**Hand-over after the visit: deep-throat punch press**

The customer is a job shop that makes switch cabinets. They punch openings far in from the edge of wide panels, and their small presses can't reach. They want a fixed, open-back mechanical punch press with a deep throat. Other shops in the region ask for the same, so plan for 60 a year at a selling price of about 15,000 euro.

**Work**
- 220 kN over the last 1.5 mm of the stroke
- At least 70 mm of stroke and 55 strokes a minute; usually about 30 single strokes a minute all shift, sometimes continuous runs
- 450 mm from punch centre to frame
- Strip 160 mm wide must run straight through to the back
- Slugs up to 120 mm across must drop through

**Their tools, which stay**
- Punch shanks 40 mm in diameter, 60 mm long
- Die sets up to 300 mm deep and 480 mm wide, held by bolts for 18 mm T-slots
- Closed heights from 205 to 235 mm
- Some punches need an ejector pushed 25 mm near the top of the stroke

**Operation**
- Started by two hands, to ISO 13851 type III C, or by foot
- One trip gives one stroke, however long it is held
- Most tools are closed; the customer puts his own guards round the others
- Tools do get set wrongly. No more than 360 kN may ever reach the frame

**Site**
- Floor space 1,650 mm front to back and 900 mm wide
- The hall crane lifts 1,800 kg
- 380 V three-phase supply; no compressed air
- Oily, dusty hall, with one fitter for maintenance

The designer's answer:

**What the blow asks of the drive**

I rate the press at 250 kN, 2 mm above the bottom, which leaves room over the 220 kN asked for. That is 250 kN x 2 mm = 500 J a stroke. A throw of 40 mm gives a stroke of 80 mm. With a rod of 315 mm, the lever of the force 2 mm above the bottom is about 13.2 mm, so the crank needs 250 kN x 13.2 mm = 3,300 N m. I allow 4,500 N m with bearing friction.

A 2.2 kW four-pole motor runs at 1,420 rpm. The simplest drive is one belt step to a flywheel on the crank. At 65 strokes a minute that is a ratio of about 22, and even a 90 mm pulley would need a wheel 2 m across, hanging over the side of the throat. I use two steps instead: SPA belts from 125 to 530 mm, then gears of 17 and 87 teeth. This gives 1,420 / 4.24 / 5.12 = 65 strokes a minute. The flywheel sits on the fast countershaft at 335 rpm, where its inertia of about 3.2 kg m² holds 0.5 x 3.2 x 35² = 2 kJ. With friction, 1,200 N m x 0.3 rad = 360 J, a full blow takes 860 J, and the wheel slows by about 25%.

The gears are module 8. The tooth force is 4,500 N m / 0.351 m = 12.8 kN. The pinion overhangs its bearing, so I carry the right bearing out on a boss, which leaves 87 mm from bearing centre to tooth centre.

**A throat half a metre deep**

The C-frame is bent open at every blow. I make it a hollow casting in ductile iron GJS-600, with 20 mm walls and heavy flanges round the throat. I estimate about 100 N/mm² there at full force, to be confirmed with strain gauges. Grey iron would need far more section for that stress. The frame already weighs about 1,060 kg, and the crane limit leaves only some 175 kg to add. A welded frame would put long seams in the throat corners, where the pulsating stress is highest.

The throat is 525 mm deep from the punch axis. Its cheeks stand 240 mm apart, and a hatch 195 mm wide in the back wall, with its cover off, lets strip run through. Bed and bolster share a 140 mm hole, and slugs come out at a window in the front plate.

The motor could stand behind the frame. Motor and plate are 209 mm deep, so the press would grow from 1,452 to 1,661 mm, which is over the limit. I sink the motor into the sloping back above the throat, on a hinged plate with a jack screw for belt tension. Gear and flywheel go on opposite sides.

**One trip, one stroke**

A friction clutch with an air-operated brake could stop the slide anywhere, but there is no air, and a compressor for each press works against the price. I choose a positive clutch. The main gear idles on two bronze bushes. A 28 mm key in the crankshaft rolls 40 degrees into one of three grooves in the gear's sleeve, and a second key keeps the crank from running ahead.

Treadle or solenoid draws down a hooked link, which pulls the clutch stop away from the key's tail. During the turn a cam pushes the hook off, and the stop springs back although the foot is still down. The hook catches again only when the trip is let go. In two-hand work, a sprung bolt stands under the treadle.

A band brake holds the crank at the top. Its drum runs 4 mm off centre, so the band grips hardest near the top and almost lets go at the bottom.

**Slide, tools and overload**

The slide runs in two V gibs, each 330 mm long. An M52 x 3 ball screw in the connecting rod sets the die height and keeps at least 84 mm of full thread engaged. A bronze pad locks it. The knockout bar crosses the slide and can lift 28 mm.

Under the ball seat lies a cast-iron disc with a web 7 mm thick, sheared on a 62 mm circle: π x 62 x 7 = 1,363 mm². At about 238 N/mm² it lets go at 325 kN. Iron scatters, so one disc of each batch is broken on test. The disc comes out through a hatch in the slide.

**Making sixty a year**

Frame and slide are cast on foam patterns, so the frame's inner walls, ribs and bosses need no set of core boxes. The cross walls have openings to get the sand in and out. Gear, flywheel, drum, rod and housings are sand cast with draft, then machined. Crankshaft, clutch keys, sleeve and collars are 42CrMo4, with hardened and ground working faces; the countershaft is the same steel, only ground. Levers and guards are laser cut, since sixty sets don't pay for press tools. Motor, bearings, belts, seals, solenoid, controls and fasteners are bought. Grease nipples replace a central system, to hold the price.

**Order of assembly**

The crankshaft goes in through the left 150 mm bore, lowered 25 mm so that its 140 mm webs pass. The bushed housings follow. Slide, screw and rod go in as one unit, then the gibs. Countershaft and clutch keys come next. The helical gear and pinion slide on together, in mesh. Brake, motor, flywheel, belts, bolster, electrics and guards finish the press.

**Check against the note**

- Force: 250 kN at 2 mm by calculation; fatigue of crankshaft, keys and gears to be worked out; to be tested.
- Stroke: met, 80 mm against 70. Rate: 65 a minute between blows, against 55; the mean and the motor's heat in continuous runs are to be worked out. For continuous runs the setter moves the catch screw to the clutch stop's rear hole. The brake's heat over a whole shift is to be tested.
- Reach: met, 525 mm against 450, and still 515 mm level with the bolster's top, where the throat corner curves in.
- Strip and slugs: met, 195 mm against 160 at the hatch with its cover off, and a 140 mm hole against 120.
- Tools: met in size. The bolster is 330 x 530 mm with 18 mm T-slots, the shank bore 40 x 60 mm, the closed height 200 to 240 mm. With more than 215 mm set, the slide's face rises above the throat's roof at the top of the stroke, and an upper plate wider than the slide's 210 mm would strike gibs that ended there. At 235 mm it stands 235 - 215 = 20 mm above. So the gibs, and the frame beside and behind them, end 25 mm higher, back to 162 mm from the punch axis; a 300 mm deep die set reaches 150 mm. This costs guide length: at the bottom of the stroke, with 200 mm set, the gibs hold 270 mm of the slide instead of 295 mm. The frame can spare the metal, as the blow's moment there is less than a third of that at the back of the throat; the notch at the step's 10 mm corner is still to be calculated. A die set 480 mm wide leaves only 25 mm of bolster at each side, so its bolts have to pass through its own flanges; the buyer has to say whether their slots meet the bolster's.
- Ejector: met, 28 mm against 25.
- One stroke a trip: provided by the hook and cam; to be tested.
- Two-hand start: met by calculation; the shields are to be tested to the standard. The relay is type III C. The standard's spacing against one-handed use is 260 mm between the buttons' inner edges. Centres 274 mm apart would leave 274 - 22 = 252 mm, so they stand 286 mm apart: 286 - 22 = 264 mm, enough to cover the buttons' 0.5 mm of play in their holes. Against use by hand and elbow of one arm, each button stands in a collar 40 mm high with a bore of 56 mm, its face 40 - 7.5 = 32.5 mm deep. An elbow or knee, taken as a ball too wide for the bore, gets in less than 56 / 2 = 28 mm.
- Overload: 325 kN by calculation against 360 kN, not shown until the iron's scatter is measured. Missed beyond 25 - 18 = 7 mm of wrong setting, where the ball seat lands on the disc's rim and loads the frame again: the drop must cover the 40 mm of adjustment, or the drive needs a second release.
- Floor: met, about 1,470 x 785 mm against 1,650 x 900, with the hatch covers on.
- Mass: the specification carries 1,470 kg. My tally of the modules is higher, about 1,625 kg, under 1,800 kg by less than a tenth and without the brake's guard, so not shown until weighed.
- Supply: met, 380 V and no air.
- Oily, dusty hall: lip seals protect the countershaft bearings and a guard covers the belts; wear to be tested.
- Price: not costed; due before release. The positive clutch, hand greasing, foam patterns and standard bought parts serve it.

Some weak spots stay open. A stroke once begun runs to the top, even after an emergency stop, so two-hand control alone doesn't protect the operator: tools must be closed or guarded, with guards locked until the slide rests, which the buyer has to confirm. An open wheel centre or pedal I can't accept. So the gear guard closes over the hub, with a 20 mm hole for the grease gun in front of a nipple on the hub's axis, and a hood covers the pedal from above and from both sides, with room for a shoe 114 mm wide and 110 mm high. The hood's roof and right cheek begin 44 mm in front of the frame, to let the foot switch's cable pass. The bed overhangs that gap, and at the side it is too narrow for a shoe, though the pedal's last 17 mm lie open there. The brake drum is still open, and that I can't accept either: it needs an interlocked guard that opens for the setter's bar. To be worked out are its room round the band, rod and knob, its openings for the brake's heat, and its switch, which has to cut the controls' feed as the control box's door switch does. The brake's heat is then to be tested with the guard on. The model below doesn't have this guard yet, and it can't be released until it does. The brake turns an estimated 58 N m x 2π = 364 J a turn into heat, about 180 W at 30 strokes a minute and 400 W in continuous work, and runs hot: its temperature must be worked out, and the drum enlarged if the lining can't bear it. The overload disc tires: at 220 kN it bears 220 / 325 = 68% of its breaking force, more than cast iron usually endures, so besides spares it needs another material or principle. Greasing is due every shift; whether the one fitter has time is to be asked.

design.py (build123d, millimetres) builds the pieces and their assembly, and ends with product, the parts list, where each made piece names the folder of its shop programs. Its other words: bodies: what moves as one, the first standing still; joins: how the copies of a body hold; joints: a tree, each at 0 in the pose drawn; stops: copies that meet at the end of a range; loops: pins that close a linkage; couples: gears, screws, belts and cables; followers: pushed along until they touch; springs: their two ends; order: each copy with the way it comes from, and how far; show: about six seconds of the product at work; stands: false if it is held, hung or bolted down; mounted: what a wall, door or bench holds; along: threaded on before the wire is fixed; yearly: how many are made in a year; spec: the ratings, loads, sizes and flows of such a product; drives: what moves each axis; tools: tool points with their payload; harnesses: wires and cables with their ends, holds and runs, cut to length. Part 1 of 7:

FILE: design.py
"""Deep-throat open-back punch press, 250 kN, geared, with a single-stroke clutch of two rotating keys.

x runs from the operator to the back, the gear side is -y, and the origin lies on the floor under the slide.
The crank stands at the top with the clutch out; seen from the gear side it turns anticlockwise.
"""

from functools import cache
from math import acos, asin, atan, atan2, cos, degrees, dist, hypot, pi, radians, sin, sqrt, tan

from build123d import *


# Main sizes
STROKE = 80
THROW = STROKE / 2
CRANK_Z = 1535
ROD_LENGTH = 315  # crank pin to ball
SLIDE_Z = 1000
PIN_Z = CRANK_Z + THROW
BALL_Z = PIN_Z - ROD_LENGTH
ADJUST = (-10, 30)  # of the slide
RATED_N = 250000
MOTOR_RPM, MOTOR_W = 1420, 2200
RIGHT, LEFT = SIDES = (-1, 1)

# Bed and bolster
TABLE_X, TABLE_Y, TABLE_R = 330, 530, 3
BED_Z, BED_T, BOLSTER_T, DROP_HOLE = 660, 50, 50, 140
BED_FOOT = BED_Z - BED_T
APRON_X, APRON_Z = (175, 330), (582, 545)  # where the bed's flank begins and ends running out into the band
BOLSTER_BOLTS, BOLSTER_SEAT = (140, 456), (20, 15)  # the drill passes the head
BOLSTER_SLOT = (18, 32, 12, 30)  # T-slot 18: throat, head, its height, floor
BED_SLOT = (16, 28, 11, 26)  # T-slot 16
SLOT_ANGLES, SLOT_START = (0, -26.5, 26.5), 140

# Frame
WALL_Y, PAD_Y, CHEEK_Y, CAST_EDGE = 205, 220, 120, 6
FRONT_X, FRONT_WALL, BACK_X = -110, 30, 1075
INNER_X = FRONT_X + FRONT_WALL
HEAD_X, HEAD_Z, TOP_Z = -115, 1425, 1790
THROAT_X, THROAT_Z, THROAT_R = 525, 1005, 90
THROAT_BAND_X, THROAT_BAND_TOP, THROAT_BAND_FOOT, FLANGE_DRAFT = 665, 1165, (568, 515), 35
DECK_X, DECK_R, DECK_BLEND = 580, 40, (15, 60)  # the blend into the cheeks: radius, and degrees round the deck's end
SHOULDER_Z, HORN, SADDLE, CROWN_X = 1278, (559, 1872), (311, 1624), 165
LIP_X, LIP_Y, LIP_TOP = 35, 168, 1400
MOUTH = (162, 1030, 10)  # in front of this x the throat's roof steps up to the gibs' lower ends, clear of a wide die set; corner
WINDOW, WINDOW_Z = (300, 365, 45), 298
FOOT_ARCH = [(160, 0), (135, 25, 12)]  # between the front plate's feet, (y, z)
SOLE_Y, SOLE_H, SOLE_R, LUG_Y, LUG_L = 255, 30, 8, 295, 257
LUG_X = (-70, BACK_X - LUG_L)
GUSSET_T, GUSSET_H, GUSSET_INSET = 22, 112, 3
ANCHOR_Y, ANCHOR_SLOT = 260, 26

# Inside of the frame, its pads and its cored openings
WALL, RIB_T, RIB_H, RIB_DRAFT = 20, 14, 42, 2
ROOM_Y = WALL_Y - WALL
WEB_X, SOFFIT_Z, SOFFIT_LIP = 150, 1025, 110  # the cross wall behind the slide, and the floor of the head
BEARER_X, BEARER_Z = 105, 460  # the cross wall under the bed
RIB_Z = (420, 1030)
CHEEK_Z = (590, 1085)
CORE_WINDOW, CORE_WINDOW_Z, CORE_HOLE, CABLE_CORE = (240, 280, 45), 250, 120, 50
CRANK_ROOM_Z, SLIDE_GAP, GUN_HOLE, CABLE_Z = 1739, 8, 40, 480
LONG_HATCH, SHORT_HATCH = (195, 640, 40), (306, 248, 40)
MOTOR_WELL, MOTOR_WELL_U, MOTOR_NOTCH, SHELF, HINGE_BOSS, HINGE_GAP = 400, 35, 250, (80, 28), 50, 3
EYE_Z, EYE_SEAT, EYE_BOSS = 1655, 64, 50
STUD_PAD, BOX_PAD, SOLENOID_PAD, POST_PAD = 40, 30, (112, 102, 8), (50, 90, 8)
MAIN_BOSS, MAIN_PAD, COUNTER_BOSS, GIB_THREAD_L, REAM_PAST = 222, 212, 180, 30, 3

# Crankshaft and bearings, measured from the middle plane
JOURNAL_D, CRANK_PIN_D, CRANK_PIN_L, CRANK_BLEND = 70, 90, 100, 4
WEB_D, WEB_OFFSET, WEB_Y, WEB_EDGE = 140, 25, 95, 3
BOSS_Y, SEAT_Y, HOUSING_Y = 100, 207, 217
HOUSING_D, HOUSING_FLANGE, HOUSING_PCD, MAIN_BUSH_D, MAIN_BUSH_FLANGE = 150, 210, 178, 82, 94
CLUTCH_D, CLUTCH_Y, HUB_END, HUB_FLOAT = 65, 245.5, 385, 0.3
SHAFT_END = HUB_END + HUB_FLOAT
DRUM_BORE, DRUM_Y, DRUM_W, DRUM_KEY_L = 60, 222, 56, 45
CLUTCH_TAP, END_TAP, END_BOLT_PITCH, CENTRE_DEPTH = (16, 28), (10, 24), 40, 8  # two bolts keep an end plate from turning loose
RUN, PRESS, SLIP = 0.08, 0.08, 0.02  # running play, interference and the play of a keyed hub, on the diameter
DOWEL_OVER, REAM_UNDER = 0.015, 0.02  # a driven dowel, m6 in P7
CLOSE_IN = 0.07  # a bush is bored so much over size, which it loses as it is pressed in
END_FLOAT, BUSH_EDGE, HARD_CORNER = 0.2, CRANK_BLEND, 0.5
GREASE_WAY, GREASE_RING = 5, (10, 1.5)  # drill; width and depth of a ring groove
NIPPLE_SEAT, NIPPLE_TAP, BUSH_PIN = 16, (6, 8), (8, 36)
MAIN_RINGS, SPIRAL_W = (150, 175), 4  # beyond the loaded end of the bush; a spiral groove leads from the fed ring to the other
MAIN_EASE, SHELL_EASE = (0.05, 25), (0.02, 20)  # the bores widen toward the webs, on the radius and over a length, as the crank bends under load

# Rod and slide
SHELL_D, SHELL_FLANGE, SHELL_PLAY, SHELL_CRUSH, SHELL_PIN = 100, 116, 0.1, 0.04, (8, 12)
BIG_END_W, ROD_LUG, ROD_BOLTS, ROD_TAP, ROD_DOWEL = 92, 184, (144, 50), (16, 33), (8, 20)
CAP_H, CAP_SEAT, CAP_CROWN, CAST_DRAFT = 40, 26, 66, 2
ROD_LUG_H, ROD_SHOULDER, ROD_NECK, CAP_SHOULDER, CAP_RIDGE = 48, 62, (50, 72), 53, 28
ROD_D, ROD_END, ROD_THREAD_L, ROD_RELIEF = 84, 210, 132, 8
LOCK_DROP, LOCK_X, LOCK_PLATE, LOCK_BOLT_PITCH = 180, 50, (84, 44, 20), 62
LOCK_BOSS, LOCK_TAP, PAD_L, PAD_W, PAD_PROUD, PAD_PLAY = (48, 40), (10, 24), 36, 30, 2, 0.3  # pad and rod begin whole pitches apart, so that their threads agree
BALL_D, BALL_PLAY, BALL_THREAD, BALL_PITCH, BALL_THREAD_Z, BALL_SCREW_L = 80, 0.1, 52, 3, 79, 202
NECK_D, BALL_HEXAGON, HEXAGON_D, HEXAGON_Z = 44, 46, 53, (42, 70.5)
SEAT_D, SEAT_TOP, RING_FOOT, OIL_WELL = 100, -5, -3, (20, 43)  # the ring's spigot stands clear of the seat
SEAT_SCREW_Z, SEAT_SPOT, SEAT_TAP, SEAT_SLOT = -30, (10, 2), (6, 13), (10, 7, 1)  # the slot: width, and its ends' centres below and above the screw
RING_D, RING_H, RING_TOP, RING_BORE, RING_BOSS, RING_PCD, RING_TAP = 144, 20, 32, 58, (100, 84), 122, (10, 24)
DISC_Z, DISC_H, SHEAR_D, SHEAR_T, SHEAR_DROP, SHEAR_BLEND = 178, 25, 62, 7, 11, 1
DISC_HATCH, DISC_LEAD, DISC_GROOVE = (114, 28, 6), 2, (8, 12, 3)  # a lever finds the groove (from, to, depth)
DISC_BOLT_Z, DISC_BOLT_SPOT, DISC_BOLT_FREE = 14, (30, 2), 22  # above the disc's floor; the spot face; the plain length of its hole
SLIDE_FRONT, SLIDE_BACK, SLIDE_Y, SLIDE_H = -78, 90, 105, 390
SLIDE_WALL, SLIDE_TOP_X, SLING_HOLE, SLING_Z = 17, 20, 32, 345
POCKET_Y, POCKET_W, POCKET_R, SLIDE_POCKETS = 46, 72, 16, [(125, 87, 58), (62, 201, 24)]  # height, middle, depth
ARCH_RIM, ARCH_EDGE, ARCH_FOOT = 22, 4, [(SLIDE_Y, 0), (SLIDE_Y, 24), (80, 30, 18), (70, 70)]
SHANK_D, SHANK_L, EJECTOR_D = 40, 60, 20  # punch shank 40 x 60
CLAMP_X, CLAMP_W, CLAMP_H, CLAMP_STUD_Y, CLAMP_SCREW_Z = -88, 110, 102, 36, 44
CLAMP_NIP, CLAMP_RELIEF, CLAMP_TAP, SHANK_SCREW_FREE = 0.5, 12, (16, 28), 45  # shut, the clamp's bore is 0.5 under the shank
VEE_X, VEE_HALF, VEE_H, VEE_RELIEF, GIB_PLAY = 62, 22, 16, 10, 0.04
GIB_X, GIB_Y, GIB_L, GIB_EDGE, GIB_BOLT_Y, GIB_HOLE = (30, 95), 165, 330, 2, 146, 14.5
GIB_Z = MOUTH[1] + GIB_L / 2
GIB_BOLTS, GIB_SCREWS, GIB_SCREW_X = (-135, -45, 45, 135), (-114, 0, 114), 54
GIB_GROOVE, GIB_GROOVE_X, GIB_GALLERY = (3, 200, 11.5), 13, (135, 48)  # width, length, floor; from the vee's middle; y, depth
BAR_T, BAR_H, BAR_L, BAR_R, BAR_Z, BAR_LIFT, BAR_PLAY = 20, 45, 420, 8, 77, 28, 0.4
KNOCK_Y, KNOCK_Z, KNOCK_BACKED_OFF = 192, 1194, 80  # the screws reach the bar at every die height
BRACKET_T, BRACKET_W, BRACKET_H, BRACKET_SHELF, BRACKET_TIP, BRACKET_HOLES = 10, 40, 82, 22, 18, (40, 68)

# Gears: helical, 20 degrees
MODULE, HELIX, GEAR_TEETH, PINION_TEETH, BACKLASH, ROOT_BLEND = 8, 8, 87, 17, 0.25, 2.8
GEAR_D, PINION_D = (n * MODULE / cos(radians(HELIX)) for n in (GEAR_TEETH, PINION_TEETH))
GEAR_CENTRES = (GEAR_D + PINION_D) / 2
MESH_ANGLE, MESH_Y, GEAR_W, PINION_W = -32, 337, 70, 80

# Main gear and hub cap
RIM_D, GEAR_WEB, WHEEL_DRAFT = 620, (318, 338), 0.1
GEAR_HOLE, GEAR_HOLE_PCD = 122, 410
HUB_D, HUB_BORE, HUB_Y, BUSH_RECESS = 220, 130, (257, HUB_END), (146, 4)
CAP_D, CAP_T, CAP_PCD, CAP_THREAD_L, DOME_H = 204, 10, 166, 18, 32
DOME_D = (148, 134, 28)  # foot, shoulder, flat

# Clutch, as seen from the gear side about the crank axis
KEY_D, KEY_SWING, KEY_BLEND, KEY_Y = 28, 40, 4, (231, HUB_END)
KEY_AT, THROW_OUT = (0, -CLUTCH_D / 2), 29  # the tail meets the stop so many degrees before the top
SECOND_KEY_TURN, SECOND_SPRING_PIN = 120, (9, -55)  # one groove ahead of the driving key; radius and angle about its own axis
KEY_CRANK, KEY_CRANK_ANGLES, KEY_PIN, KEY_PIN_DEPTH = 8, (-33.5, 66.5), (5, 14), 9.5  # a crossed link turns the two keys opposite ways
KEY_LINK_W, KEY_LINK_T, KEY_LINK_EYE, KEY_LINK_SLOT, LINK_POCKET = 11, 4, 5.1, 6, (16, 4.5)
COLLAR_D, COLLAR_L, COLLAR_BLEND, CAM_D, CAM_OFFSET = 115, 26, 0.8, 170, 8
SLEEVE_Y = (HUB_Y[0] - BUSH_RECESS[1] + COLLAR_L, HUB_END - COLLAR_L)
COLLAR_KEY_Y, COLLAR_KEY_L, SLEEVE_KEY_L = (SLEEVE_Y[0] - 16, SLEEVE_Y[1] + COLLAR_L / 2), 25, 70
NOSE_X, NOSE_Z, NOSE_BEVEL, STOP_H = -15, -94, (4.5, 7.5), 30
TAIL_T, TONGUE_W, KEY_SLOT_L, CROSS_PIN = 12, 12, 14, (5, 24)
TAIL = [(-TONGUE_W / 2 + 0.02, -20.5, 1), (-TONGUE_W / 2 + 0.02, -51, 3.5), (-18, -51, 2), (-34, -86, 10), (-29, -106, 3), (NOSE_X, -110), (NOSE_X, -88, 8),
        (TONGUE_W / 2 - 0.02, -44.5, 10), (TONGUE_W / 2 - 0.02, -20.5, 1)]
COLLAR_PLAY, COLLAR_WAY_R, COLLAR_FEED, PLATE_PIN = 0.1, 44, 11.3, (6, 16)  # the grease leaves each collar so far from the sleeve
PLATE_T, PLATE_D, END_PLATE_D = 10, 125, 78
TAIL_PIN, COLLAR_PINS, COLLAR_RIM = (-18, -72), [(64, -22), (67.5, -3)], (120, 12, 150)  # the rim's bore, height and outside
SPRING_Y, RETURN_Y, PIN_NECK, PULL_SPRING_D, RETURN_SPAN = 225, 226, 5, 10, 100

# Trip linkage, (x, z)
LINK_Y, LEVER_T, LEVER_PLAY, LINK_T, LINK_W = 240, 10, 0.2, 5, 22
PIVOT_D, LINK_PIN_D, LINK_THREAD, STOP_PIN_D, GROOVED_PIN_D = 16, 12, 8, 16, 6
LEVER_AT, LEVER_TILT, LEVER_ARMS, LEVER_H, LEVER_END = (350, 1036), 3, (-153, 215), 42, 14
STOP_AT, STOP_ARM, STOP_SPRING_ARMS = (280, CRANK_Z + NOSE_Z), -90, (-140, -120)  # either return spring alone holds the stop up
LINK_BEND, LINK_SLOPE, LINK_HEAD, TOE_R = 180, 20, (-26, 30, -22, 57), 10  # the head about the catch: along the link, and across it
HOOK_GAP, HOOK_LEDGE, HOOK_WINDOW = 0.7, 5, (-15, 16, -10, 47)  # over the catch, past its middle; the window
HOOK_SPRING_ARM, HOOK_SPRING_ANGLE, HOOK_SPRING_Y = 305, 163, 237
STOP_NOSE, STOP_NECK, STOP_END, REST_X, RUN_ARM = 25, (95, 125), 18, 120, -72
REST_PIN_L, REST_PIN_DEPTH = 80, 40  # hardened, as the stop springs back against it at every stroke
TREADLE_TOE, TREADLE_NECK, TREADLE_TAPER, TREADLE_END, TREADLE_SKEW = 10, 20, (85, 150, 590), 16, 3.5  # it goes in askew to pass its stud
TREADLE_AT, TREADLE_H, TREADLE_SWING, HEEL_H = (440, 190), 35, 5, 23.5
TREADLE_SPRING_ARM, SPRING_SEAT, SPRING_TONGUE = -200, (36, 15), (18, 14, 10)  # seat: width, drop; tongue: root, tip, length
SPRING_GUIDE_L, SPRING_GUIDE_TOP, SPRING_LIFT = 130, 105, 35  # run down by the lift, the nuts leave the spring slack under the tongue
BOLT_AT, BOLT_D, BOLT_TIP_Y, BOLT_STROKE, BOLT_CASE, BOLT_FLANGE = (-20, 177), 16, 246, 14, (46, 70), (84, 50, 8)  # the treadle's lock
BOLT_INSIDE, RELEASE_ROD, RELEASE_KNOB = 40, (6, 12), (25, 12)  # the hand release: diameter and length behind the case
TREADLE_FLAG = (60, 36, 39)  # width at the root and the top, height above the pivot
PEDAL_X, PEDAL_Y, PEDAL = -178, -217, (82, 72, 5)
PEDAL_HOOD, PEDAL_HOOD_Y, PEDAL_ROOM = (114, 172, 4), -212, 110  # width and height inside, thickness; its middle; room over the pedal
PEDAL_ROOF, PEDAL_TAB = (44, 144), (34, 100)  # the roof's ends in front of the frame, clear of the foot cable; the tab's width and foot
TRIP_THREAD_L, CLEVIS_L, CLEVIS_W, CLEVIS_GRIP = 35, 48, 24, 20
STRAP_T, STRAP_L, STRAP_Y, STRAP_W, STRAP_SLOT, PLUNGER_PIN = 4, 100, 254.5, (24, 20), (-1.5, 0.5), (6, 20)
SOLENOID_Z, SOLENOID_L, SOLENOID_FEET, SOLENOID_FOOT_T, SOLENOID_STROKE, PLUNGER_FORK = 1180, 100, (90, 76), 3, 12, 13

# Countershaft, belts and motor
BEARING = (70, 125, 24)  # 6214
COUNTER_PADS = (270, 210)  # the right boss carries its bearing out to the pinion
TAPER, TAPER_LEAD, DRAW_UP, COUNTER_KEY_D, COUNTER_KEY_L = 0.1, 2, 3, 65, 63  # both ends are 1:10, and the end plates draw the hubs tight on them
BEARING_SHOULDER, BEARING_DEPTHS = 112, (32, 32.3)  # the left bearing floats
BEARING_CAP_D, BEARING_CAP_T, BEARING_CAP_PCD, BEARING_CAP_H = 174, 12, 150, 19
LIP_SEAL, SEAL_Z, INNER_SEAL, INNER_SEAL_DEPTH = (70, 85, 8), 8, (80, 100, 10), 40
GREASE_AT, GREASE_BLOCK, GREASE_SCREW_PITCH = (720, 1230), (50, 20, 25), 32  # on the left wall, clear of the belt guard
PIPE_D, PIPE_WALL, PIPE_BEND, FITTING_SEAT = 4, 1, 20, 9.5  # the pipe ends so far from the face that takes its fitting
FLYWHEEL_D, PULLEY_D, SPA_RIM = 530, 125, 2.75  # SPA datum diameters, and the rim above them
FLYWHEEL_Y, FLYWHEEL_W, FLYWHEEL_WEB, BELT_Y = 232, 80, 22, (248, 263, 278)
FLYWHEEL_HUB, FLYWHEEL_RIM, FLYWHEEL_HOLE, FLYWHEEL_HOLE_PCD = 120, 410, 65, 260
BELT_CENTRES, MOTOR_ANGLE = 504, 41  # SPA 2120
MOTOR_H, MOTOR_FEET, MOTOR_FOOT_Y, MOTOR_SHAFT = 100, (160, 140), 63, (28, 60)  # IEC 100L
MOTOR_FOOT_T, MOTOR_KEY_Z, MOTOR_KEY_L = 12, 29, 50
MOTOR_Y, MOTOR_PLATE_T, MOTOR_PLATE_Y, MOTOR_PLATE_END, JACK_SLOT = 220, 12, 171, 25, (18, 9)
MOTOR_SWING = (-4.5, 6)  # on its hinge: 14 in to fit the belts, 18 out to take them up
KNUCKLE_T, KNUCKLE_EYE, KNUCKLE_TAIL = 20, (-14, 19, -20), -90
JACK_U, JACK_Y, JACK_SCREW_Y, SHELF_W = -135, -20, 30, -170  # from the motor's axis: down the back slope, across it and out of it
HINGE_U, HINGE_W, HINGE_D, HINGE_ENDS = 178, -198, 20, (58, 14)

# Brake
DRUM_D, DRUM_OFFSET, LINING_T, BAND_T, BAND_W = 180, 4, 6, 1, 50
DRUM_RIM, DRUM_HUB, DRUM_WEB = 156, 114, 26
DRUM_L, DRUM_CUP, TOMMY_HOLE, TOMMY_Z = 104, 80, 17, 84  # the hub shrouds the end bolts, and takes a bar of 16 to turn the crank
BAND_R = DRUM_D / 2 + LINING_T
BAND_LEAVES, BAND_TAIL, ANCHOR_TAIL, ANCHOR_REACH, ANCHOR_D = 135, 60, 112, 140, 20
EYE_D, EYE_BUSH, EYE_TONGUE, EYE_BLEND, EYE_RIVET_D, EYE_RIVET_ROWS = 36, (ANCHOR_D, 23, 25), (8, 70), 9, 5, (40, 60)  # bush ISO 3547
LINING_RIVET_D, LINING_SEAT, LINING_INSET, LINING_ROWS, RIVET_GAUGE, RIVET_PLAY = 4, (8, 2), 12.5, 5, 30, 0.2  # the seat: across, and lining under the head
BRAKE_Y = DRUM_Y + DRUM_W / 2
BRAKE_ROD_X, BRAKE_ROD_L, POST_SLOT = BAND_R + BAND_T / 2, 230, 15
BAND_LUG_W, BAND_PIN_RISE = 32, 22  # its pin stands above the band's end
SHOE_T, SHOE_L, SHOE_RIVET_ROWS = 5, 40, (10, 30)  # measured from the band's end
POST_Z, BRAKE_SPRING_L = 1760, 80

# Guards and covers
GUARD_T, GUARD_R, GUARD_OPENING, GUARD_Y = 2, 377, 170, (262, 414)
HUB_GUARD = (180, 20, 20)  # side, depth, hole for the grease gun
GUARD_TIP, GUARD_TIP_R = (410, -275), 102
BELT_GUARD_R, BELT_GUARD_TIP_R, BELT_GUARD_Y = 286, 105, (223, 340)
BACK_HOLES, FITTING_NOTCH = (180, 70), (104, 16)  # for the bearing cap, the pulley's hub and the grease pipe's fitting
LUG_T, LUG_REACH, GUARD_STUD_L, GUARD_TAP = 5, 22, 40, (10, 18)
LUG_SHAPE, EAR_SHAPE = (LUG_REACH, 40, 26, 10), (LUG_REACH + 5, 56, 30, 10)  # reach, width at the root and the tip, corner
HOOP_R, HOOP_GAP, BACK_OPENING, BACK_SHAFT_HOLE = 322, 6, 630, COUNTER_BOSS + 6
HOOP_W = GUARD_Y[1] - GUARD_T - MESH_Y - GEAR_W / 2 - HOOP_GAP
BACK_BOLTS = [(385, -90), (120, -330)]  # about the crank axis
SHEET, CORNER_GAP = 1.5, 0.2
HOOD, HOOD_FLANGE, HOOD_Z, HOOD_SCREWS = (236, 315, 30), 30, 1587, (270, 240)
SHIELD, SHIELD_Y, SHIELD_Z, SHIELD_SCREWS = (284, 145), (182, 208, 258), 1522, (191, 130)  # height, depth; tab, wall and guard; y and pitch
LONG_COVER, LONG_COVER_HOLES, LONG_HATCH_Z = (720, 285), (680, 225), 860
SHORT_COVER, SHORT_COVER_HOLES, SHORT_COVER_RISE, SHORT_COVER_FOLDS, SHORT_HATCH_Z = (318, 416), (232, 384), 15, (80, 35), 250
KEYHOLE = (7, 13, 11)  # slot, eye, length
RATING_PLATE, RATING_PLATE_AT = (100, 160), (965, 780)
SLIDE_PLATE, SLIDE_PLATE_Z = (140, 60), 185
LABEL_T, LABEL_INSET, PLATE_TAP = 1, 6, (3, 7)

# Controls
BUTTON_BOX, BUTTON_BOX_Z, PANEL_T = (364, 82, 100), 557, 2
PANEL_Z, BUTTON_FLOOR, BUTTON_STROKE = BUTTON_BOX[2] - 1, 45, 3
HAND_BUTTON_X, STOP_BUTTON_X, START_BUTTON_X, SELECTOR_X = 143, -62, 14, 56
BUTTON_SHIELD = (56, 60, 40)  # bore, outside, height
FOOT_SWITCH, FOOT_SWITCH_AT, FOOT_HINGE = (92, 188), (-110, 645), (-104, 22)
FOOT_BOX, VISOR = (-125, 56), (104, -88, 8)  # the switch's box: its end and height; the visor's width, root and tip
CABLE_SLEEVE, CABLE_SLEEVE_Z = (20, 14, 16), 30  # at the foot switch: collar, tip and length
CONTROL_BOX, BOX_AT, BOX_Y = (320, 420, 130), (840, 870), 210
DOOR_LAP, DOOR_LEAF, GASKET = 5.5, 6.5, (6, 3)
DOOR_TRAY = (CONTROL_BOX[0] + 2 * DOOR_LAP, CONTROL_BOX[1] + 2 * DOOR_LAP, 14)
MOUNTING_PLATE, MOUNTING_T, MOUNTING_AT, MOUNTING_Z = (250, 310), 2, (-6, 20), 12
RAIL_YS, RAIL_L, RAIL_HOLES = (115, -45), 250, 234
DUCT_AT, DUCT_L, DUCT_HOLES, DUCT_PITCH = (-37.5, 35), 155, 135, 25
LATCH_INSET, LATCH_GRIP, LATCH_SLOT, KEEPER, RECEPTACLE_T, END_CLAMP_W = 24, 8, (6, 23), (40, 16, 2), 3, 6
CABLE_D, GLAND_THREAD, GLAND_HOLE = 10, (20, 1.5), 20.5
BUTTON_HOLE = 22.5  # 22 hole
ISOLATOR_HOLE, STANDOFF_D, CLINCH_D, DOOR_GAP, DOOR_SWITCH_STROKE, LATCH_SEAL = 10, 7.1, 5.4, 2, 4, (24, 34)

# Threads: pitch, clearance hole, across flats, height of a bolt's head, of a nut, washer
METRIC = {3: (0.5, 3.4, 5.5, 2, 2.4, (3.2, 7, 0.5)), 4: (0.7, 4.5, 7, 2.8, 3.2, (4.3, 9, 0.8)), 5: (0.8, 5.5, 8, 3.5, 4.7, (5.3, 10, 1)),
          6: (1, 6.6, 10, 4, 5.2, (6.4, 12, 1.6)), 8: (1.25, 9, 13, 5.3, 6.8, (8.4, 16, 1.6)), 10: (1.5, 11, 16, 6.4, 8.4, (10.5, 20, 2)),
          12: (1.75, 13.5, 18, 7.5, 10.8, (13, 24, 2.5)), 16: (2, 17.5, 24, 10, 14.8, (17, 30, 3)), 20: (2.5, 22, 30, 12.5, 18, (21, 37, 3)),
          24: (3, 26, 36, 15, 21.5, (25, 44, 4))}
WASHER_T = {m: sizes[5][2] for m, sizes in METRIC.items()}
TOOTHED_WASHER, E_CLIP, RING_LUG_T = (6.4, 11, 0.7), (9, 18.5, 1.1), 0.8  # DIN 6798 A 6.4, DIN 6799 9, DIN 46234
LOCK_WASHERS = {6: (6.1, 11.8, 1.6), 10: (10.2, 18.1, 2.2), 12: (12.2, 21.1, 2.5), 16: (16.2, 27.4, 3.5)}  # DIN 127 B
NARROW_WASHERS = {8: (8.1, 12.7, 2), 10: (10.2, 16, 2.5), 16: (16.2, 24.4, 3.5)}  # DIN 7980
WIDE_WASHER, KNOB_WASHER = (8.4, 24, 2), (13, 37, 3)  # ISO 7093
# Parallel keys by shaft: width, height, depth in the shaft, in the hub (DIN 6885)
KEYS = {28: (8, 7, 4, 3.3), 60: (18, 11, 7, 4.4), 65: (18, 11, 7, 4.4), 130: (32, 18, 11, 7.4)}

CUT = Mode.SUBTRACT
ON = (Align.CENTER, Align.CENTER, Align.MIN)


# ---------------------------------------------------------------- Places: z points out of the face


def down(x, y, z):
    return Location((x, y, z), (180, 0, 0))


def side(s, x, out, z, spin=0):
    """On the right or left side, so far out from the middle plane."""
    return Location((x, s * out, z), (-90 * s, 0, -s * spin))


def front(x, y, z):
    return Location((x, y, z), (0, -90, -90))


def back(x, y, z):
    return Location((x, y, z), (0, 90, 90))


def lift(z):
    return Pos(0, 0, z)


def polar(r, angle, about=(0, 0)):
    return about[0] + r * cos(radians(angle)), about[1] + r * sin(radians(angle))


def circle_of(d, n, start=0, z=0):
    return [Pos(*polar(d / 2, start + 360 * k / n), z) for k in range(n)]


def corners_of(w, h, z=0):
    return [Pos(i * w / 2, j * h / 2, z) for i in SIDES for j in SIDES]


def on_right(at, out, spin=0):
    return side(RIGHT, at[0], out, at[1], spin)


def spanning(a, b, out, start=0):
    """On the right side, z running from a toward b."""
    return Location((a[0], -out, a[1]), (0, degrees(atan2(b[0] - a[0], b[1] - a[1])), 0)) * lift(start)


def tangents(r, tip, tip_r):
    """The angles at which the upper and lower straight of a teardrop leave its circles."""
    way, spread = degrees(atan2(tip[1], tip[0])), degrees(acos((r - tip_r) / hypot(*tip)))
    return way + spread, way - spread


FLIP = Rot(180, 0, 0)
CRANK_AT = (0, CRANK_Z)
COUNTER_AT = polar(GEAR_CENTRES, MESH_ANGLE, CRANK_AT)
BELT_TIP = polar(BELT_CENTRES, MOTOR_ANGLE)
MOTOR_AT = polar(BELT_CENTRES, MOTOR_ANGLE, COUNTER_AT)
PINION_SPIN = MESH_ANGLE + 180 + (180 + MESH_ANGLE * GEAR_TEETH) / PINION_TEETH
CRANK = on_right(CRANK_AT, 0)
COUNTER = on_right(COUNTER_AT, 0, PINION_SPIN)
TURNED_ROUND = Rot(0, 180, 0)  # the left end of a shaft, its keyway still on +y
MOTOR = Location((MOTOR_AT[0], 0, MOTOR_AT[1]), (0, 90 - MOTOR_ANGLE, 0))
ROTOR = MOTOR * side(LEFT, 0, MOTOR_Y, 0)
MOTOR_HINGE = Pos(HINGE_U, 0, HINGE_W)
PULLEY_ENDS = [(MOTOR * MOTOR_HINGE * Rot(0, angle, 0) * MOTOR_HINGE.inverse()).position - COUNTER.position for angle in MOTOR_SWING]
SLIDE, ROD, EYE = Pos(0, 0, SLIDE_Z), Pos(0, 0, PIN_Z), Pos(SADDLE[0], 0, EYE_Z)
GIBS = [Location((0, 0, GIB_Z), (90 - 90 * s, 0, 0)) for s in SIDES]
BAND = on_right((0, CRANK_Z - DRUM_OFFSET), -BRAKE_Y)
BAND_EYE = Rot(0, 0, BAND_LEAVES) * Pos(BAND_R + BAND_T / 2, -ANCHOR_REACH)
BRAKE_ANCHOR = side(LEFT, BAND_EYE.position.X, PAD_Y, CRANK_Z - DRUM_OFFSET + BAND_EYE.position.Y)
EYE_RIVETS = [back(BAND_T / 2 + EYE_TONGUE[0], y, s * RIVET_GAUGE / 2) for y in EYE_RIVET_ROWS for s in SIDES]
BAND_SHOE = back(BAND_R + BAND_T, BAND_TAIL, 0)
SHOE_RIVETS = [Pos(-row, s * RIVET_GAUGE / 2, SHOE_T) for row in SHOE_RIVET_ROWS for s in SIDES]
LINING_ANGLES = [BAND_LEAVES + LINING_INSET + (360 - BAND_LEAVES - 2 * LINING_INSET) * k / (LINING_ROWS - 1) for k in range(LINING_ROWS)]
LINING_RIVETS = [Rot(0, 0, angle) * front(BAND_R - LINING_SEAT[1], 0, s * RIVET_GAUGE / 2) for angle in LINING_ANGLES for s in SIDES]
BAND_LEAVING, BAND_PIN = BAND * Pos(*polar(BRAKE_ROD_X, BAND_LEAVES)), BAND * Pos(BRAKE_ROD_X, BAND_TAIL + BAND_PIN_RISE)
BRAKE_POST = Location((BRAKE_ROD_X, PAD_Y, POST_Z), (0, 0, -90))
KNOCK_BRACKETS = [Pos(LIP_X, s * KNOCK_Y, KNOCK_Z) for s in SIDES]
BRACKET_SCREWS = [front(0, 0, -z) for z in BRACKET_HOLES]

LEVER_FRONT, LEVER_REAR = (polar(arm, LEVER_TILT, LEVER_AT) for arm in LEVER_ARMS)
STOP_LINK = (STOP_AT[0] + STOP_ARM, STOP_AT[1])
TREADLE_REAR = (LEVER_REAR[0], TREADLE_AT[1])
LINK_L, TRIP_L = dist(LEVER_FRONT, STOP_LINK), dist(TREADLE_REAR, LEVER_REAR)
TRIP_ROD_L = round(TRIP_L) - 2 * (CLEVIS_L - CLEVIS_GRIP)
PIVOTS = [on_right(at, PAD_Y) for at in (STOP_AT, LEVER_AT, TREADLE_AT)]
LINK_ANGLE = degrees(atan2(STOP_LINK[1] - LEVER_FRONT[1], STOP_LINK[0] - LEVER_FRONT[0]))
RETURN_FEET = [*[(STOP_AT[0] + arm, STOP_AT[1]) for arm in STOP_SPRING_ARMS], polar(HOOK_SPRING_ARM, LINK_ANGLE, LEVER_FRONT)]
RETURN_HEADS = [polar(RETURN_SPAN, angle, foot) for foot, angle in zip(RETURN_FEET, (90, 90, HOOK_SPRING_ANGLE))]
RETURN_YS = (RETURN_Y, RETURN_Y, HOOK_SPRING_Y)
TREADLE_SEAT, TREADLE_LOCK = Pos(TREADLE_AT[0] + TREADLE_SPRING_ARM, -LINK_Y, SOLE_H), on_right(BOLT_AT, ROOM_Y)
SPRING_NUT = TREADLE_SEAT * lift(SPRING_LIFT + 16 / 2)
SPRING_FOOT = SPRING_NUT * lift(METRIC[16][4] + WASHER_T[16])
LOCK_SCREWS = circle_of(BOLT_FLANGE[0] - 18, 2)
REST_PIN = (REST_X, STOP_AT[1] + (STOP_H + STOP_PIN_D) / 2)
SOLENOID = on_right((LEVER_REAR[0], SOLENOID_Z), PAD_Y)
SOLENOID_MIDDLE = Pos(0, SOLENOID_L / 2)
SOLENOID_SEAT, POST_SEAT = SOLENOID * SOLENOID_MIDDLE, BRAKE_POST * BRACKET_SCREWS[0]
SOLENOID_SCREWS = [SOLENOID_MIDDLE * p for p in corners_of(*SOLENOID_FEET)]

GUARD_UPPER, GUARD_LOWER = tangents(GUARD_R, GUARD_TIP, GUARD_TIP_R)
BELT_UPPER, BELT_LOWER = tangents(BELT_GUARD_R, BELT_TIP, BELT_GUARD_TIP_R)


def lug_place(s, centre, r, angle, along):
    x, z = polar(along, angle + 90, polar(r + LUG_REACH, angle, centre))
    return side(s, x, GUARD_Y[0], z, angle)


GEAR_LUGS = [(GUARD_UPPER, -350), (GUARD_UPPER, -60), (GUARD_LOWER, 230)]
BELT_LUGS = [(BELT_UPPER, -290), (BELT_LOWER, 300), (235, 0)]
LUGS = [lug_place(RIGHT, CRANK_AT, GUARD_R, *p) for p in GEAR_LUGS] + [lug_place(LEFT, COUNTER_AT, BELT_GUARD_R, *p) for p in BELT_LUGS]
MESH_NIPPLE = Rot(0, 0, GUARD_UPPER) * back(GUARD_R, -20, MESH_Y - GUARD_Y[0])  # it feeds the gear's teeth
SHIELD_SEAT = front(HEAD_X, 0, SHIELD_Z) * Rot(0, 0, -90)
SHIELD_HOLES = [Pos(s * SHIELD_SCREWS[1] / 2, SHIELD_SCREWS[0]) for s in SIDES]
BACK_SEATS = [CRANK * Pos(*at, GUARD_Y[0]) for at in BACK_BOLTS]
STUDS = [p * lift(PAD_Y - GUARD_Y[0]) for p in LUGS + BACK_SEATS]

# The tail meets one flank of the inner collar's notch with the key flush, and the other with it turned in
KEY_TURNED = Pos(*KEY_AT) * Rot(0, 0, KEY_SWING) * Pos(*KEY_AT).inverse()
NOTCH_FLANKS = [c[:2] for c in TAIL[2:4]], [tuple((KEY_TURNED * Pos(*c[:2])).position)[:2] for c in TAIL[6:8]]
KEY_BEDS = [Rot(0, 0, turn) * Pos(*KEY_AT) for turn in (0, SECOND_KEY_TURN)]
KEY_CRANKS, SECOND_PIN = [Pos(*polar(KEY_CRANK, angle)) for angle in KEY_CRANK_ANGLES], Pos(*polar(*SECOND_SPRING_PIN))
KEY_LINK_ENDS = [tuple((bed * crank).position)[:2] for bed, crank in zip(KEY_BEDS, KEY_CRANKS)]
KEY_SPRING_PINS = [TAIL_PIN, tuple((KEY_BEDS[1] * SECOND_PIN).position)[:2]]

END_BOLTS = circle_of(END_BOLT_PITCH, 2)
HOUSINGS = [CRANK, CRANK * FLIP]
HOUSING_SCREWS = [h * p for h in HOUSINGS for p in circle_of(HOUSING_PCD, 4, 45, SEAT_Y)]
MAIN_GREASE_Y, MAIN_GREASE_WAY = MAIN_RINGS[1], (GREASE_WAY, 45)
MAIN_NIPPLES = [front(HEAD_X, s * MAIN_GREASE_Y, CRANK_Z) for s in SIDES]
BEARING_CAPS = [side(s, COUNTER_AT[0], pad, COUNTER_AT[1]) for s, pad in zip(SIDES, COUNTER_PADS)]
BEARING_CAP_SCREWS = [c * p for c in BEARING_CAPS for p in circle_of(BEARING_CAP_PCD, 4, 45)]
BEARING_NIPPLE = back(BEARING_CAP_D / 2 - 1, 0, 5.4)
BOSS_NIPPLE = BEARING_CAPS[0] * back(COUNTER_BOSS / 2 - 2, 0, -(BEARING_DEPTHS[0] + INNER_SEAL_DEPTH) / 2)  # the right cap lies in the guard, and is plugged
GREASE_SEAT, CAP_PORT = side(LEFT, GREASE_AT[0], WALL_Y, GREASE_AT[1]), BEARING_CAPS[1] * BEARING_NIPPLE
GREASE_INLET, GREASE_OUTLET = lift(GREASE_BLOCK[2]), side(RIGHT, 0, GREASE_BLOCK[1] / 2, CAP_PORT.position.Y - WALL_Y)
GREASE_SCREWS, PIPE_PORTS = circle_of(GREASE_SCREW_PITCH, 2), [CAP_PORT, GREASE_SEAT * GREASE_OUTLET]
PIPE_START, PIPE_END = ((p * lift(FITTING_SEAT)).position for p in PIPE_PORTS)
GIB_SEATS = [front(GIB_X[1], s * GIB_BOLT_Y, GIB_Z + z) for s in SIDES for z in GIB_BOLTS]
GIB_SETTERS = [side(s, GIB_SCREW_X, PAD_Y, GIB_Z + z) for s in SIDES for z in GIB_SCREWS]
GIB_THREADS = [p * lift(LIP_Y + GIB_THREAD_L - PAD_Y) for p in GIB_SETTERS]
GIB_NIPPLE = front(GIB_X[0], GIB_GALLERY[0], 0)
CLAMP_STUDS = [front(0, s * CLAMP_STUD_Y, CLAMP_SCREW_Z) for s in SIDES]
BOLSTER_SCREWS = corners_of(*BOLSTER_BOLTS)
MOTOR_BASE = Pos(0, MOTOR_Y - MOTOR_FOOT_Y - MOTOR_FEET[1] / 2)
MOTOR_BOLTS = [MOTOR_BASE * p for p in corners_of(*MOTOR_FEET)]
HINGE_SEATS = [MOTOR * side(s, HINGE_U, WALL_Y, HINGE_W) for s in SIDES]
JACK, JACK_SCREW = MOTOR * Pos(JACK_U, JACK_Y, 0), Pos(JACK_U, JACK_SCREW_Y)
HOOD_SEAT = front(HEAD_X, 0, HOOD_Z)
PEDAL_HOOD_SEAT = front(FRONT_X, PEDAL_HOOD_Y, TREADLE_AT[1] + TREADLE_H / 2 + PEDAL[2] + PEDAL_ROOM)
PEDAL_HOOD_HOLES = [Pos(-39, z) for z in (-25, -85)]
HATCH_SCREWS = [back(BACK_X, 0, z) * p for z, (h, w) in ((LONG_HATCH_Z, LONG_COVER_HOLES), (SHORT_HATCH_Z, SHORT_COVER_HOLES)) for p in corners_of(w, h)]
LONG_KEYHOLES, SHORT_KEYHOLES = Pos(-4, 0), Pos(8, 0)
RATING_SEAT = on_right(RATING_PLATE_AT, WALL_Y)
RATING_SCREWS = corners_of(*[size - 2 * LABEL_INSET for size in RATING_PLATE])
SLIDE_PLATE_SEAT = front(SLIDE_FRONT, 0, SLIDE_PLATE_Z)
SLIDE_PLATE_SCREWS = corners_of(*[size - 2 * LABEL_INSET for size in SLIDE_PLATE])
BUTTONS = front(FRONT_X, 0, BUTTON_BOX_Z)
BUTTON_BOX_SCREWS = [Pos(s * 160, 0) for s in SIDES]
PANEL = BUTTONS * lift(PANEL_Z)
PANEL_SCREWS = [Location((s * BUTTON_BOX[0] / 2, y, -13), (0, 90 * s, 0)) for s in SIDES for y in (-20, 20)]
CONTROLS = [Pos(x, 0) for x in (-HAND_BUTTON_X, HAND_BUTTON_X, START_BUTTON_X, STOP_BUTTON_X, SELECTOR_X)]
BUTTON_EARTH = Pos(85, 18)
FOOT = on_right(FOOT_SWITCH_AT, TABLE_Y / 2)
FOOT_OUTLET = side(RIGHT, 0, FOOT_SWITCH[1], CABLE_SLEEVE_Z)
BUTTON_GLANDS = [down(-110, 0, 0), side(RIGHT, 119, BUTTON_BOX[1] / 2, 28), down(122, 14, 0)]  # control box, foot switch, treadle lock

BOX = side(LEFT, BOX_AT[0], BOX_Y, BOX_AT[1], 180)
BOX_SCREWS = corners_of(CONTROL_BOX[0] - 50, CONTROL_BOX[1] - 50)
BOX_SEATS = [BOX * p for p in BOX_SCREWS]
BOX_GLANDS = [side(RIGHT, x, CONTROL_BOX[1] / 2, 65) for x in (120, 60)] + [down(x, -170, 0) for x in (-30, -85)]  # supply, motor, buttons, solenoid
BOX_EARTHS = [*[Pos(x, -158) for x in (90, 18)], *[Pos(-143, y) for y in (-20, -125, 90)]]  # supply, motor, terminals, door, the power supply's case
DOOR_EARTH = Pos(-130, -30)
OUTER_EARTH, FRAME_EARTH = side(RIGHT, -100, CONTROL_BOX[1] / 2 - SHEET, 30), BOX * Pos(0, -250)
ISOLATOR = back(CONTROL_BOX[0] / 2, 40, 65)
ISOLATOR_SCREWS = [Pos(s * 18, 0) for s in SIDES]
DOOR_SWITCH = Pos(0, CONTROL_BOX[1] / 2 - 13, CONTROL_BOX[2] + DOOR_GAP)
DOOR_SWITCH_SCREWS = [side(LEFT, s * 10, 13, -30) for s in SIDES]
SWITCH_SCREWS = [ISOLATOR * p for p in ISOLATOR_SCREWS] + [DOOR_SWITCH * p for p in DOOR_SWITCH_SCREWS]
STANDOFFS = [Pos(*MOUNTING_AT) * p for p in corners_of(MOUNTING_PLATE[0] - 20, MOUNTING_PLATE[1] - 20)]
RAILS = [Pos(MOUNTING_AT[0], y, MOUNTING_Z) for y in RAIL_YS]
DUCT, DUCT_SLOTS = Pos(*DUCT_AT, MOUNTING_Z), [(2.5 - k) * DUCT_PITCH for k in range(6)]
PLATE_SCREWS = [r * Pos(s * RAIL_HOLES / 2, 0) for r in RAILS for s in SIDES] + [DUCT * Pos(s * DUCT_HOLES / 2, 0) for s in SIDES]
RAIL_ROWS = [(0, 81, (54, 55, 58)), (1, 104, (45, 45, 45, 73))]  # rail, start and the widths between two end clamps
BREAKER, SAFETY_RELAY, POWER_SUPPLY, STARTER, *CONTACTORS, TERMINALS = (
    BOX * RAILS[k] * Pos(x - sum(row[:n]) - w / 2, 0) for k, x, row in RAIL_ROWS for n, w in enumerate(row))
DEVICE_WS = [w for *_, row in RAIL_ROWS for w in row]
END_CLAMPS = [BOX * RAILS[k] * Pos(x + shift, 0) for k, x, row in RAIL_ROWS for shift in (END_CLAMP_W / 2, -sum(row) - END_CLAMP_W / 2)]
DOOR = BOX * down(0, 0, CONTROL_BOX[2] + DOOR_GAP + SHEET)
DOOR_HINGES = [BOX * Pos(-CONTROL_BOX[0] / 2 - DOOR_LAP - DOOR_LEAF, y, CONTROL_BOX[2] - 6.5) for y in (-140, 140)]
LATCH = down(CONTROL_BOX[0] / 2 - LATCH_INSET, 60, 0)
WALL_GLAND = on_right((LEVER_REAR[0] + 10, 1360), WALL_Y)
# Behind the boxes the glands screw into the frame from within, where their cap nuts stand free
BOX_PORTS, BUTTON_PORTS = [BOX * p * FLIP for p in BOX_GLANDS[2:]], [BUTTONS * p * FLIP for p in BUTTON_GLANDS[::2]]
GLAND_WAYS = [(BOX_Y - ROOM_Y, BOX_PORTS), (FRONT_WALL, BUTTON_PORTS), (WALL, [WALL_GLAND])]
INNER_GLANDS = [p * down(0, 0, -depth) for depth, ports in GLAND_WAYS[:2] for p in ports]
NUTTED_GLANDS = [*[BOX * p for p in BOX_GLANDS[:2]], BUTTONS * BUTTON_GLANDS[1]]
GLANDS = [*NUTTED_GLANDS, *INNER_GLANDS, WALL_GLAND]
EARTHS = [BOX * p for p in BOX_EARTHS] + [BUTTONS * BUTTON_EARTH, DOOR * DOOR_EARTH, BOX * OUTER_EARTH]
OUTER_CLIPS = [side(LEFT, BACK_X - 30, WALL_Y, z) for z in (1270, 950, 630)]

INNER_CLIPS = [side(RIGHT, x, -ROOM_Y, z, spin) for x, z, spin in ((940, 900, 0), (775, 1150, 0), (700, CABLE_Z, -90), (330, CABLE_Z, -90))]
INNER_CLIPS += [side(LEFT, 5, -ROOM_Y, 380)]
CLIPS = OUTER_CLIPS + INNER_CLIPS
CLIP_EYE = (-15, 0, CABLE_D / 2 + 1)
CABLE_CORES = [back(DECK_X, ROOM_Y - CABLE_CORE / 2 - 1, CABLE_Z - CLIP_EYE[0]), Pos(BEARER_X - FRONT_X, 0) * BUTTONS * BUTTON_GLANDS[0] * FLIP]


# ---------------------------------------------------------------- Features


def outline(corners):
    """A polygon of (u, v) or (u, v, radius)."""
    points = [c[:2] for c in corners]
    if sum(a[0] * b[1] - a[1] * b[0] for a, b in zip(points, points[1:] + points[:1])) < 0:
        points.reverse()
    with BuildSketch() as sketch:
        Polygon(*points, align=None)
        for u, v, r in (c for c in corners if len(c) == 3):
            fillet(sketch.vertices().sort_by_distance((u, v, 0))[0], r)
    return sketch.sketch


def rounded(w, h, r):
    with BuildSketch() as sketch:
        RectangleRounded(w, h, r)
    return sketch.sketch


def slot(a, b, w):
    with BuildSketch() as sketch:
        SlotCenterPoint(((a[0] + b[0]) / 2, (a[1] + b[1]) / 2), b, w)
    return sketch.sketch


def teardrop(r, tip, tip_r):
    upper, lower = tangents(r, tip, tip_r)
    way = (upper + lower) / 2
    with BuildSketch() as sketch:
        with BuildLine():
            ThreePointArc(polar(r, upper), polar(r, way + 180), polar(r, lower))
            Line(polar(r, lower), polar(tip_r, lower, tip))
            ThreePointArc(polar(tip_r, lower, tip), polar(tip_r, way, tip), polar(tip_r, upper, tip))
            Line(polar(tip_r, upper, tip), polar(r, upper))
        make_face()
    return sketch.sketch


def folded(half, t, both=True):
    """The section of a sheet, from one half of its underside, bent to an inside radius of t."""
    points = ([(-u, v) for u, v in half[::-1]] if both else [(0, half[0][1])]) + half
    ways = [atan2(b[1] - a[1], b[0] - a[0]) for a, b in zip(points, points[1:])]
    near, far = [], []
    for p, a, b in zip(points, ways[:1] + ways, ways + ways[-1:]):
        turn = (b - a + pi) % (2 * pi) - pi
        q = polar(t / cos(turn / 2), degrees(a + turn / 2) + 90, p)
        near.append((*p, 2 * t if turn > 0 else t) if turn else p)
        far.append((*q, t if turn > 0 else 2 * t) if turn else q)
    return outline(near + far[::-1])


def prism(sketch, z0, z1, at=Location(), mode=Mode.ADD):
    extrude(at * lift(z0) * sketch, amount=z1 - z0, dir=Plane(at).z_dir, mode=mode)


def across(sketch, y0, y1, at=Location(), mode=Mode.ADD):
    """A side view (x, z), drawn out from y0 to y1."""
    prism(sketch, -max(y0, y1), -min(y0, y1), at * Rot(90, 0, 0), mode)


def block(xs, ys, zs, at=Location(), mode=Mode.ADD):
    with Locations(at * Pos(sum(xs) / 2, sum(ys) / 2, sum(zs) / 2)):
        Box(*(abs(b - a) for a, b in (xs, ys, zs)), mode=mode)


def disc(d, z0, z1, *places, mode=Mode.ADD):
    with Locations(*[p * lift(min(z0, z1)) for p in places or [Location()]]):
        Cylinder(d / 2, abs(z1 - z0), align=ON, mode=mode)


def turned(corners, at=Location(), mode=Mode.ADD):
    """A half section (r, z), turned about z."""
    revolve(at * Rot(90, 0, 0) * outline(corners), Axis(at.position, Plane(at).z_dir), mode=mode)


def half_section(outside, inside=()):
    """Both run toward +z; without an inside, the piece is solid."""
    return [*outside, *[c for c in (inside or [(0, outside[0][1]), (0, outside[-1][1])])[::-1] if c not in outside]]


def mirrored(corners):
    """The same corners at the -z end."""
    return [(r, -z, *blend) for r, z, *blend in corners[::-1]]


def both_halves(corners):
    return corners + [(-u, *rest) for u, *rest in corners[::-1]]


def drill(d, depth, *places):
    disc(d, -depth, 0, *places, mode=CUT)


def tap(m, depth, *places, through=False):
    """A metric thread; a blind one is drilled three pitches deeper."""
    drill(m, depth, *places)
    if not through:
        drill(round(m - METRIC[m][0] + 0.01, 1), depth + 3 * METRIC[m][0], *places)


def shaft_end(*places):
    """A centre hole of 60 degrees between the two threads for an end plate."""
    for place in places:
        turned([(0, 0), (0, -CENTRE_DEPTH), (CENTRE_DEPTH * tan(radians(30)), 0)], place, CUT)
        tap(*END_TAP, *[place * p for p in END_BOLTS])


def hexagon_rim(flats, z0, z1):
    """The half section that chamfers the corners of a hexagon."""
    corner, edge = flats / sqrt(3) + 0.01, flats / 16
    return [(flats / 2 - 0.1, z0), (corner, z0 + edge), (corner, z1 - edge), (flats / 2 - 0.1, z1)]


def from_hexagon(flats, outside):
    """Turned from hexagon bar."""
    with BuildPart() as part:
        with BuildSketch(Plane.XY.offset(outside[0][1])):
            RegularPolygon(flats / 2, 6, major_radius=False)
        extrude(amount=outside[-1][1] - outside[0][1])
        turned(half_section(outside), mode=Mode.INTERSECT)
    return part.part


def hexagon(flats, z0, z1):
    return from_hexagon(flats, hexagon_rim(flats, z0, z1))


def hex_socket(flats, top, depth):
    prism(outline([polar(flats / sqrt(3), 60 * k) for k in range(6)]), top - depth, top, mode=CUT)


def key_place(d, z):
    """The floor of a shaft's keyseat, on +y."""
    return side(LEFT, 0, d / 2 - KEYS[d][2], z)


def key_shape(w, length):
    return slot((0, (w - length) / 2), (0, (length - w) / 2), w)


def keyseat(d, z, length, blend=0):
    with BuildPart() as seat:
        prism(key_shape(KEYS[d][0], length), 0, KEYS[d][1])
        if blend:
            fillet(seat.faces().sort_by(Axis.Z)[0].edges(), blend)
    add(key_place(d, z) * seat.part, mode=CUT)


def keyway(d, z0, z1, blend=0):
    w, top = KEYS[d][0], d / 2 + KEYS[d][3]
    prism(outline([(-w / 2, 0), (w / 2, 0), *[(x, top, blend) if blend else (x, top) for x in (w / 2, -w / 2)]]), z0, z1, mode=CUT)


def t_slot(sizes, start, end, at):
    """Along y."""
    throat, head, high, floor = sizes
    prism(slot((0, start), (0, end), throat), -floor, 0, at, CUT)
    block((-head / 2, head / 2), (start, end), (-floor, high - floor), at, CUT)


def toothed(teeth, width, hand):
    """A helical wheel about z, with a tooth on +x in its middle plane z = 0."""
    pitch = teeth * MODULE / cos(radians(HELIX)) / 2
    pressure = atan(tan(radians(20)) / cos(radians(HELIX)))
    base, root, tip = pitch * cos(pressure), pitch - 1.25 * MODULE, pitch + MODULE
    start, step = max(base, root), 360 / teeth
    twist = hand * degrees(width * tan(radians(HELIX)) / pitch)
    radii = [start + (tip - start) * (k / 5) ** 1.5 for k in range(6)]
    halves = [degrees(pi / 2 / teeth - BACKLASH / 2 / pitch + tan(pressure) - pressure - tan(acos(base / r)) + acos(base / r)) for r in radii]
    blend = [(base - (base - root) * sin(t), halves[0] + degrees(ROOT_BLEND * (1 - cos(t)) / root)) for t in map(radians, range(0, 91, 30))]
    foot = blend if root < base else [(root, halves[0])]
    with BuildSketch() as section:
        with BuildLine():
            for k in range(teeth):
                a = k * step - twist / 2
                for s in SIDES:
                    Spline(*[polar(r, a + s * h) for r, h in zip(radii, halves)])
                    if root < base:
                        Spline(*[polar(r, a + s * h) for r, h in foot])
                ThreePointArc(polar(tip, a - halves[-1]), polar(tip, a), polar(tip, a + halves[-1]))
                ThreePointArc(polar(root, a + foot[-1][1]), polar(root, a + step / 2), polar(root, a + step - foot[-1][1]))
        make_face()
    return Solid.extrude_linear_with_rotation(lift(-width / 2) * section.face(), (0, 0, -width / 2), (0, 0, width), twist)


def vee_groove(d, z):
    """SPA, as (r, z): 11 wide at the datum diameter, 11 deep below it, 38 degrees."""
    return [(d / 2 + h, z + s * (5.5 + h * tan(radians(19)))) for h, s in ((3, -1), (3, 1), (-11, 1), (-11, -1))]


def tray(w, h, depth, t=SHEET):
    """A sheet with four sides folded up."""
    for span, length, at in ((w, h, Location()), (h, w, Rot(0, 0, 90))):
        across(folded([(span / 2, 0), (span / 2, depth)], t), 2 * t - length / 2, length / 2 - 2 * t, at)
        for s in SIDES:
            block((s * span / 2, s * (span / 2 - t)), (t + CORNER_GAP - length / 2, length / 2 - t - CORNER_GAP), (3 * t, depth), at)


def keyholes(places, way):
    w, eye, length = KEYHOLE
    for at in places:
        prism(slot((0, 0), polar(length, way), w), -1, 3, at, CUT)
        disc(eye, -1, 3, at * Pos(*polar(length, way)), mode=CUT)
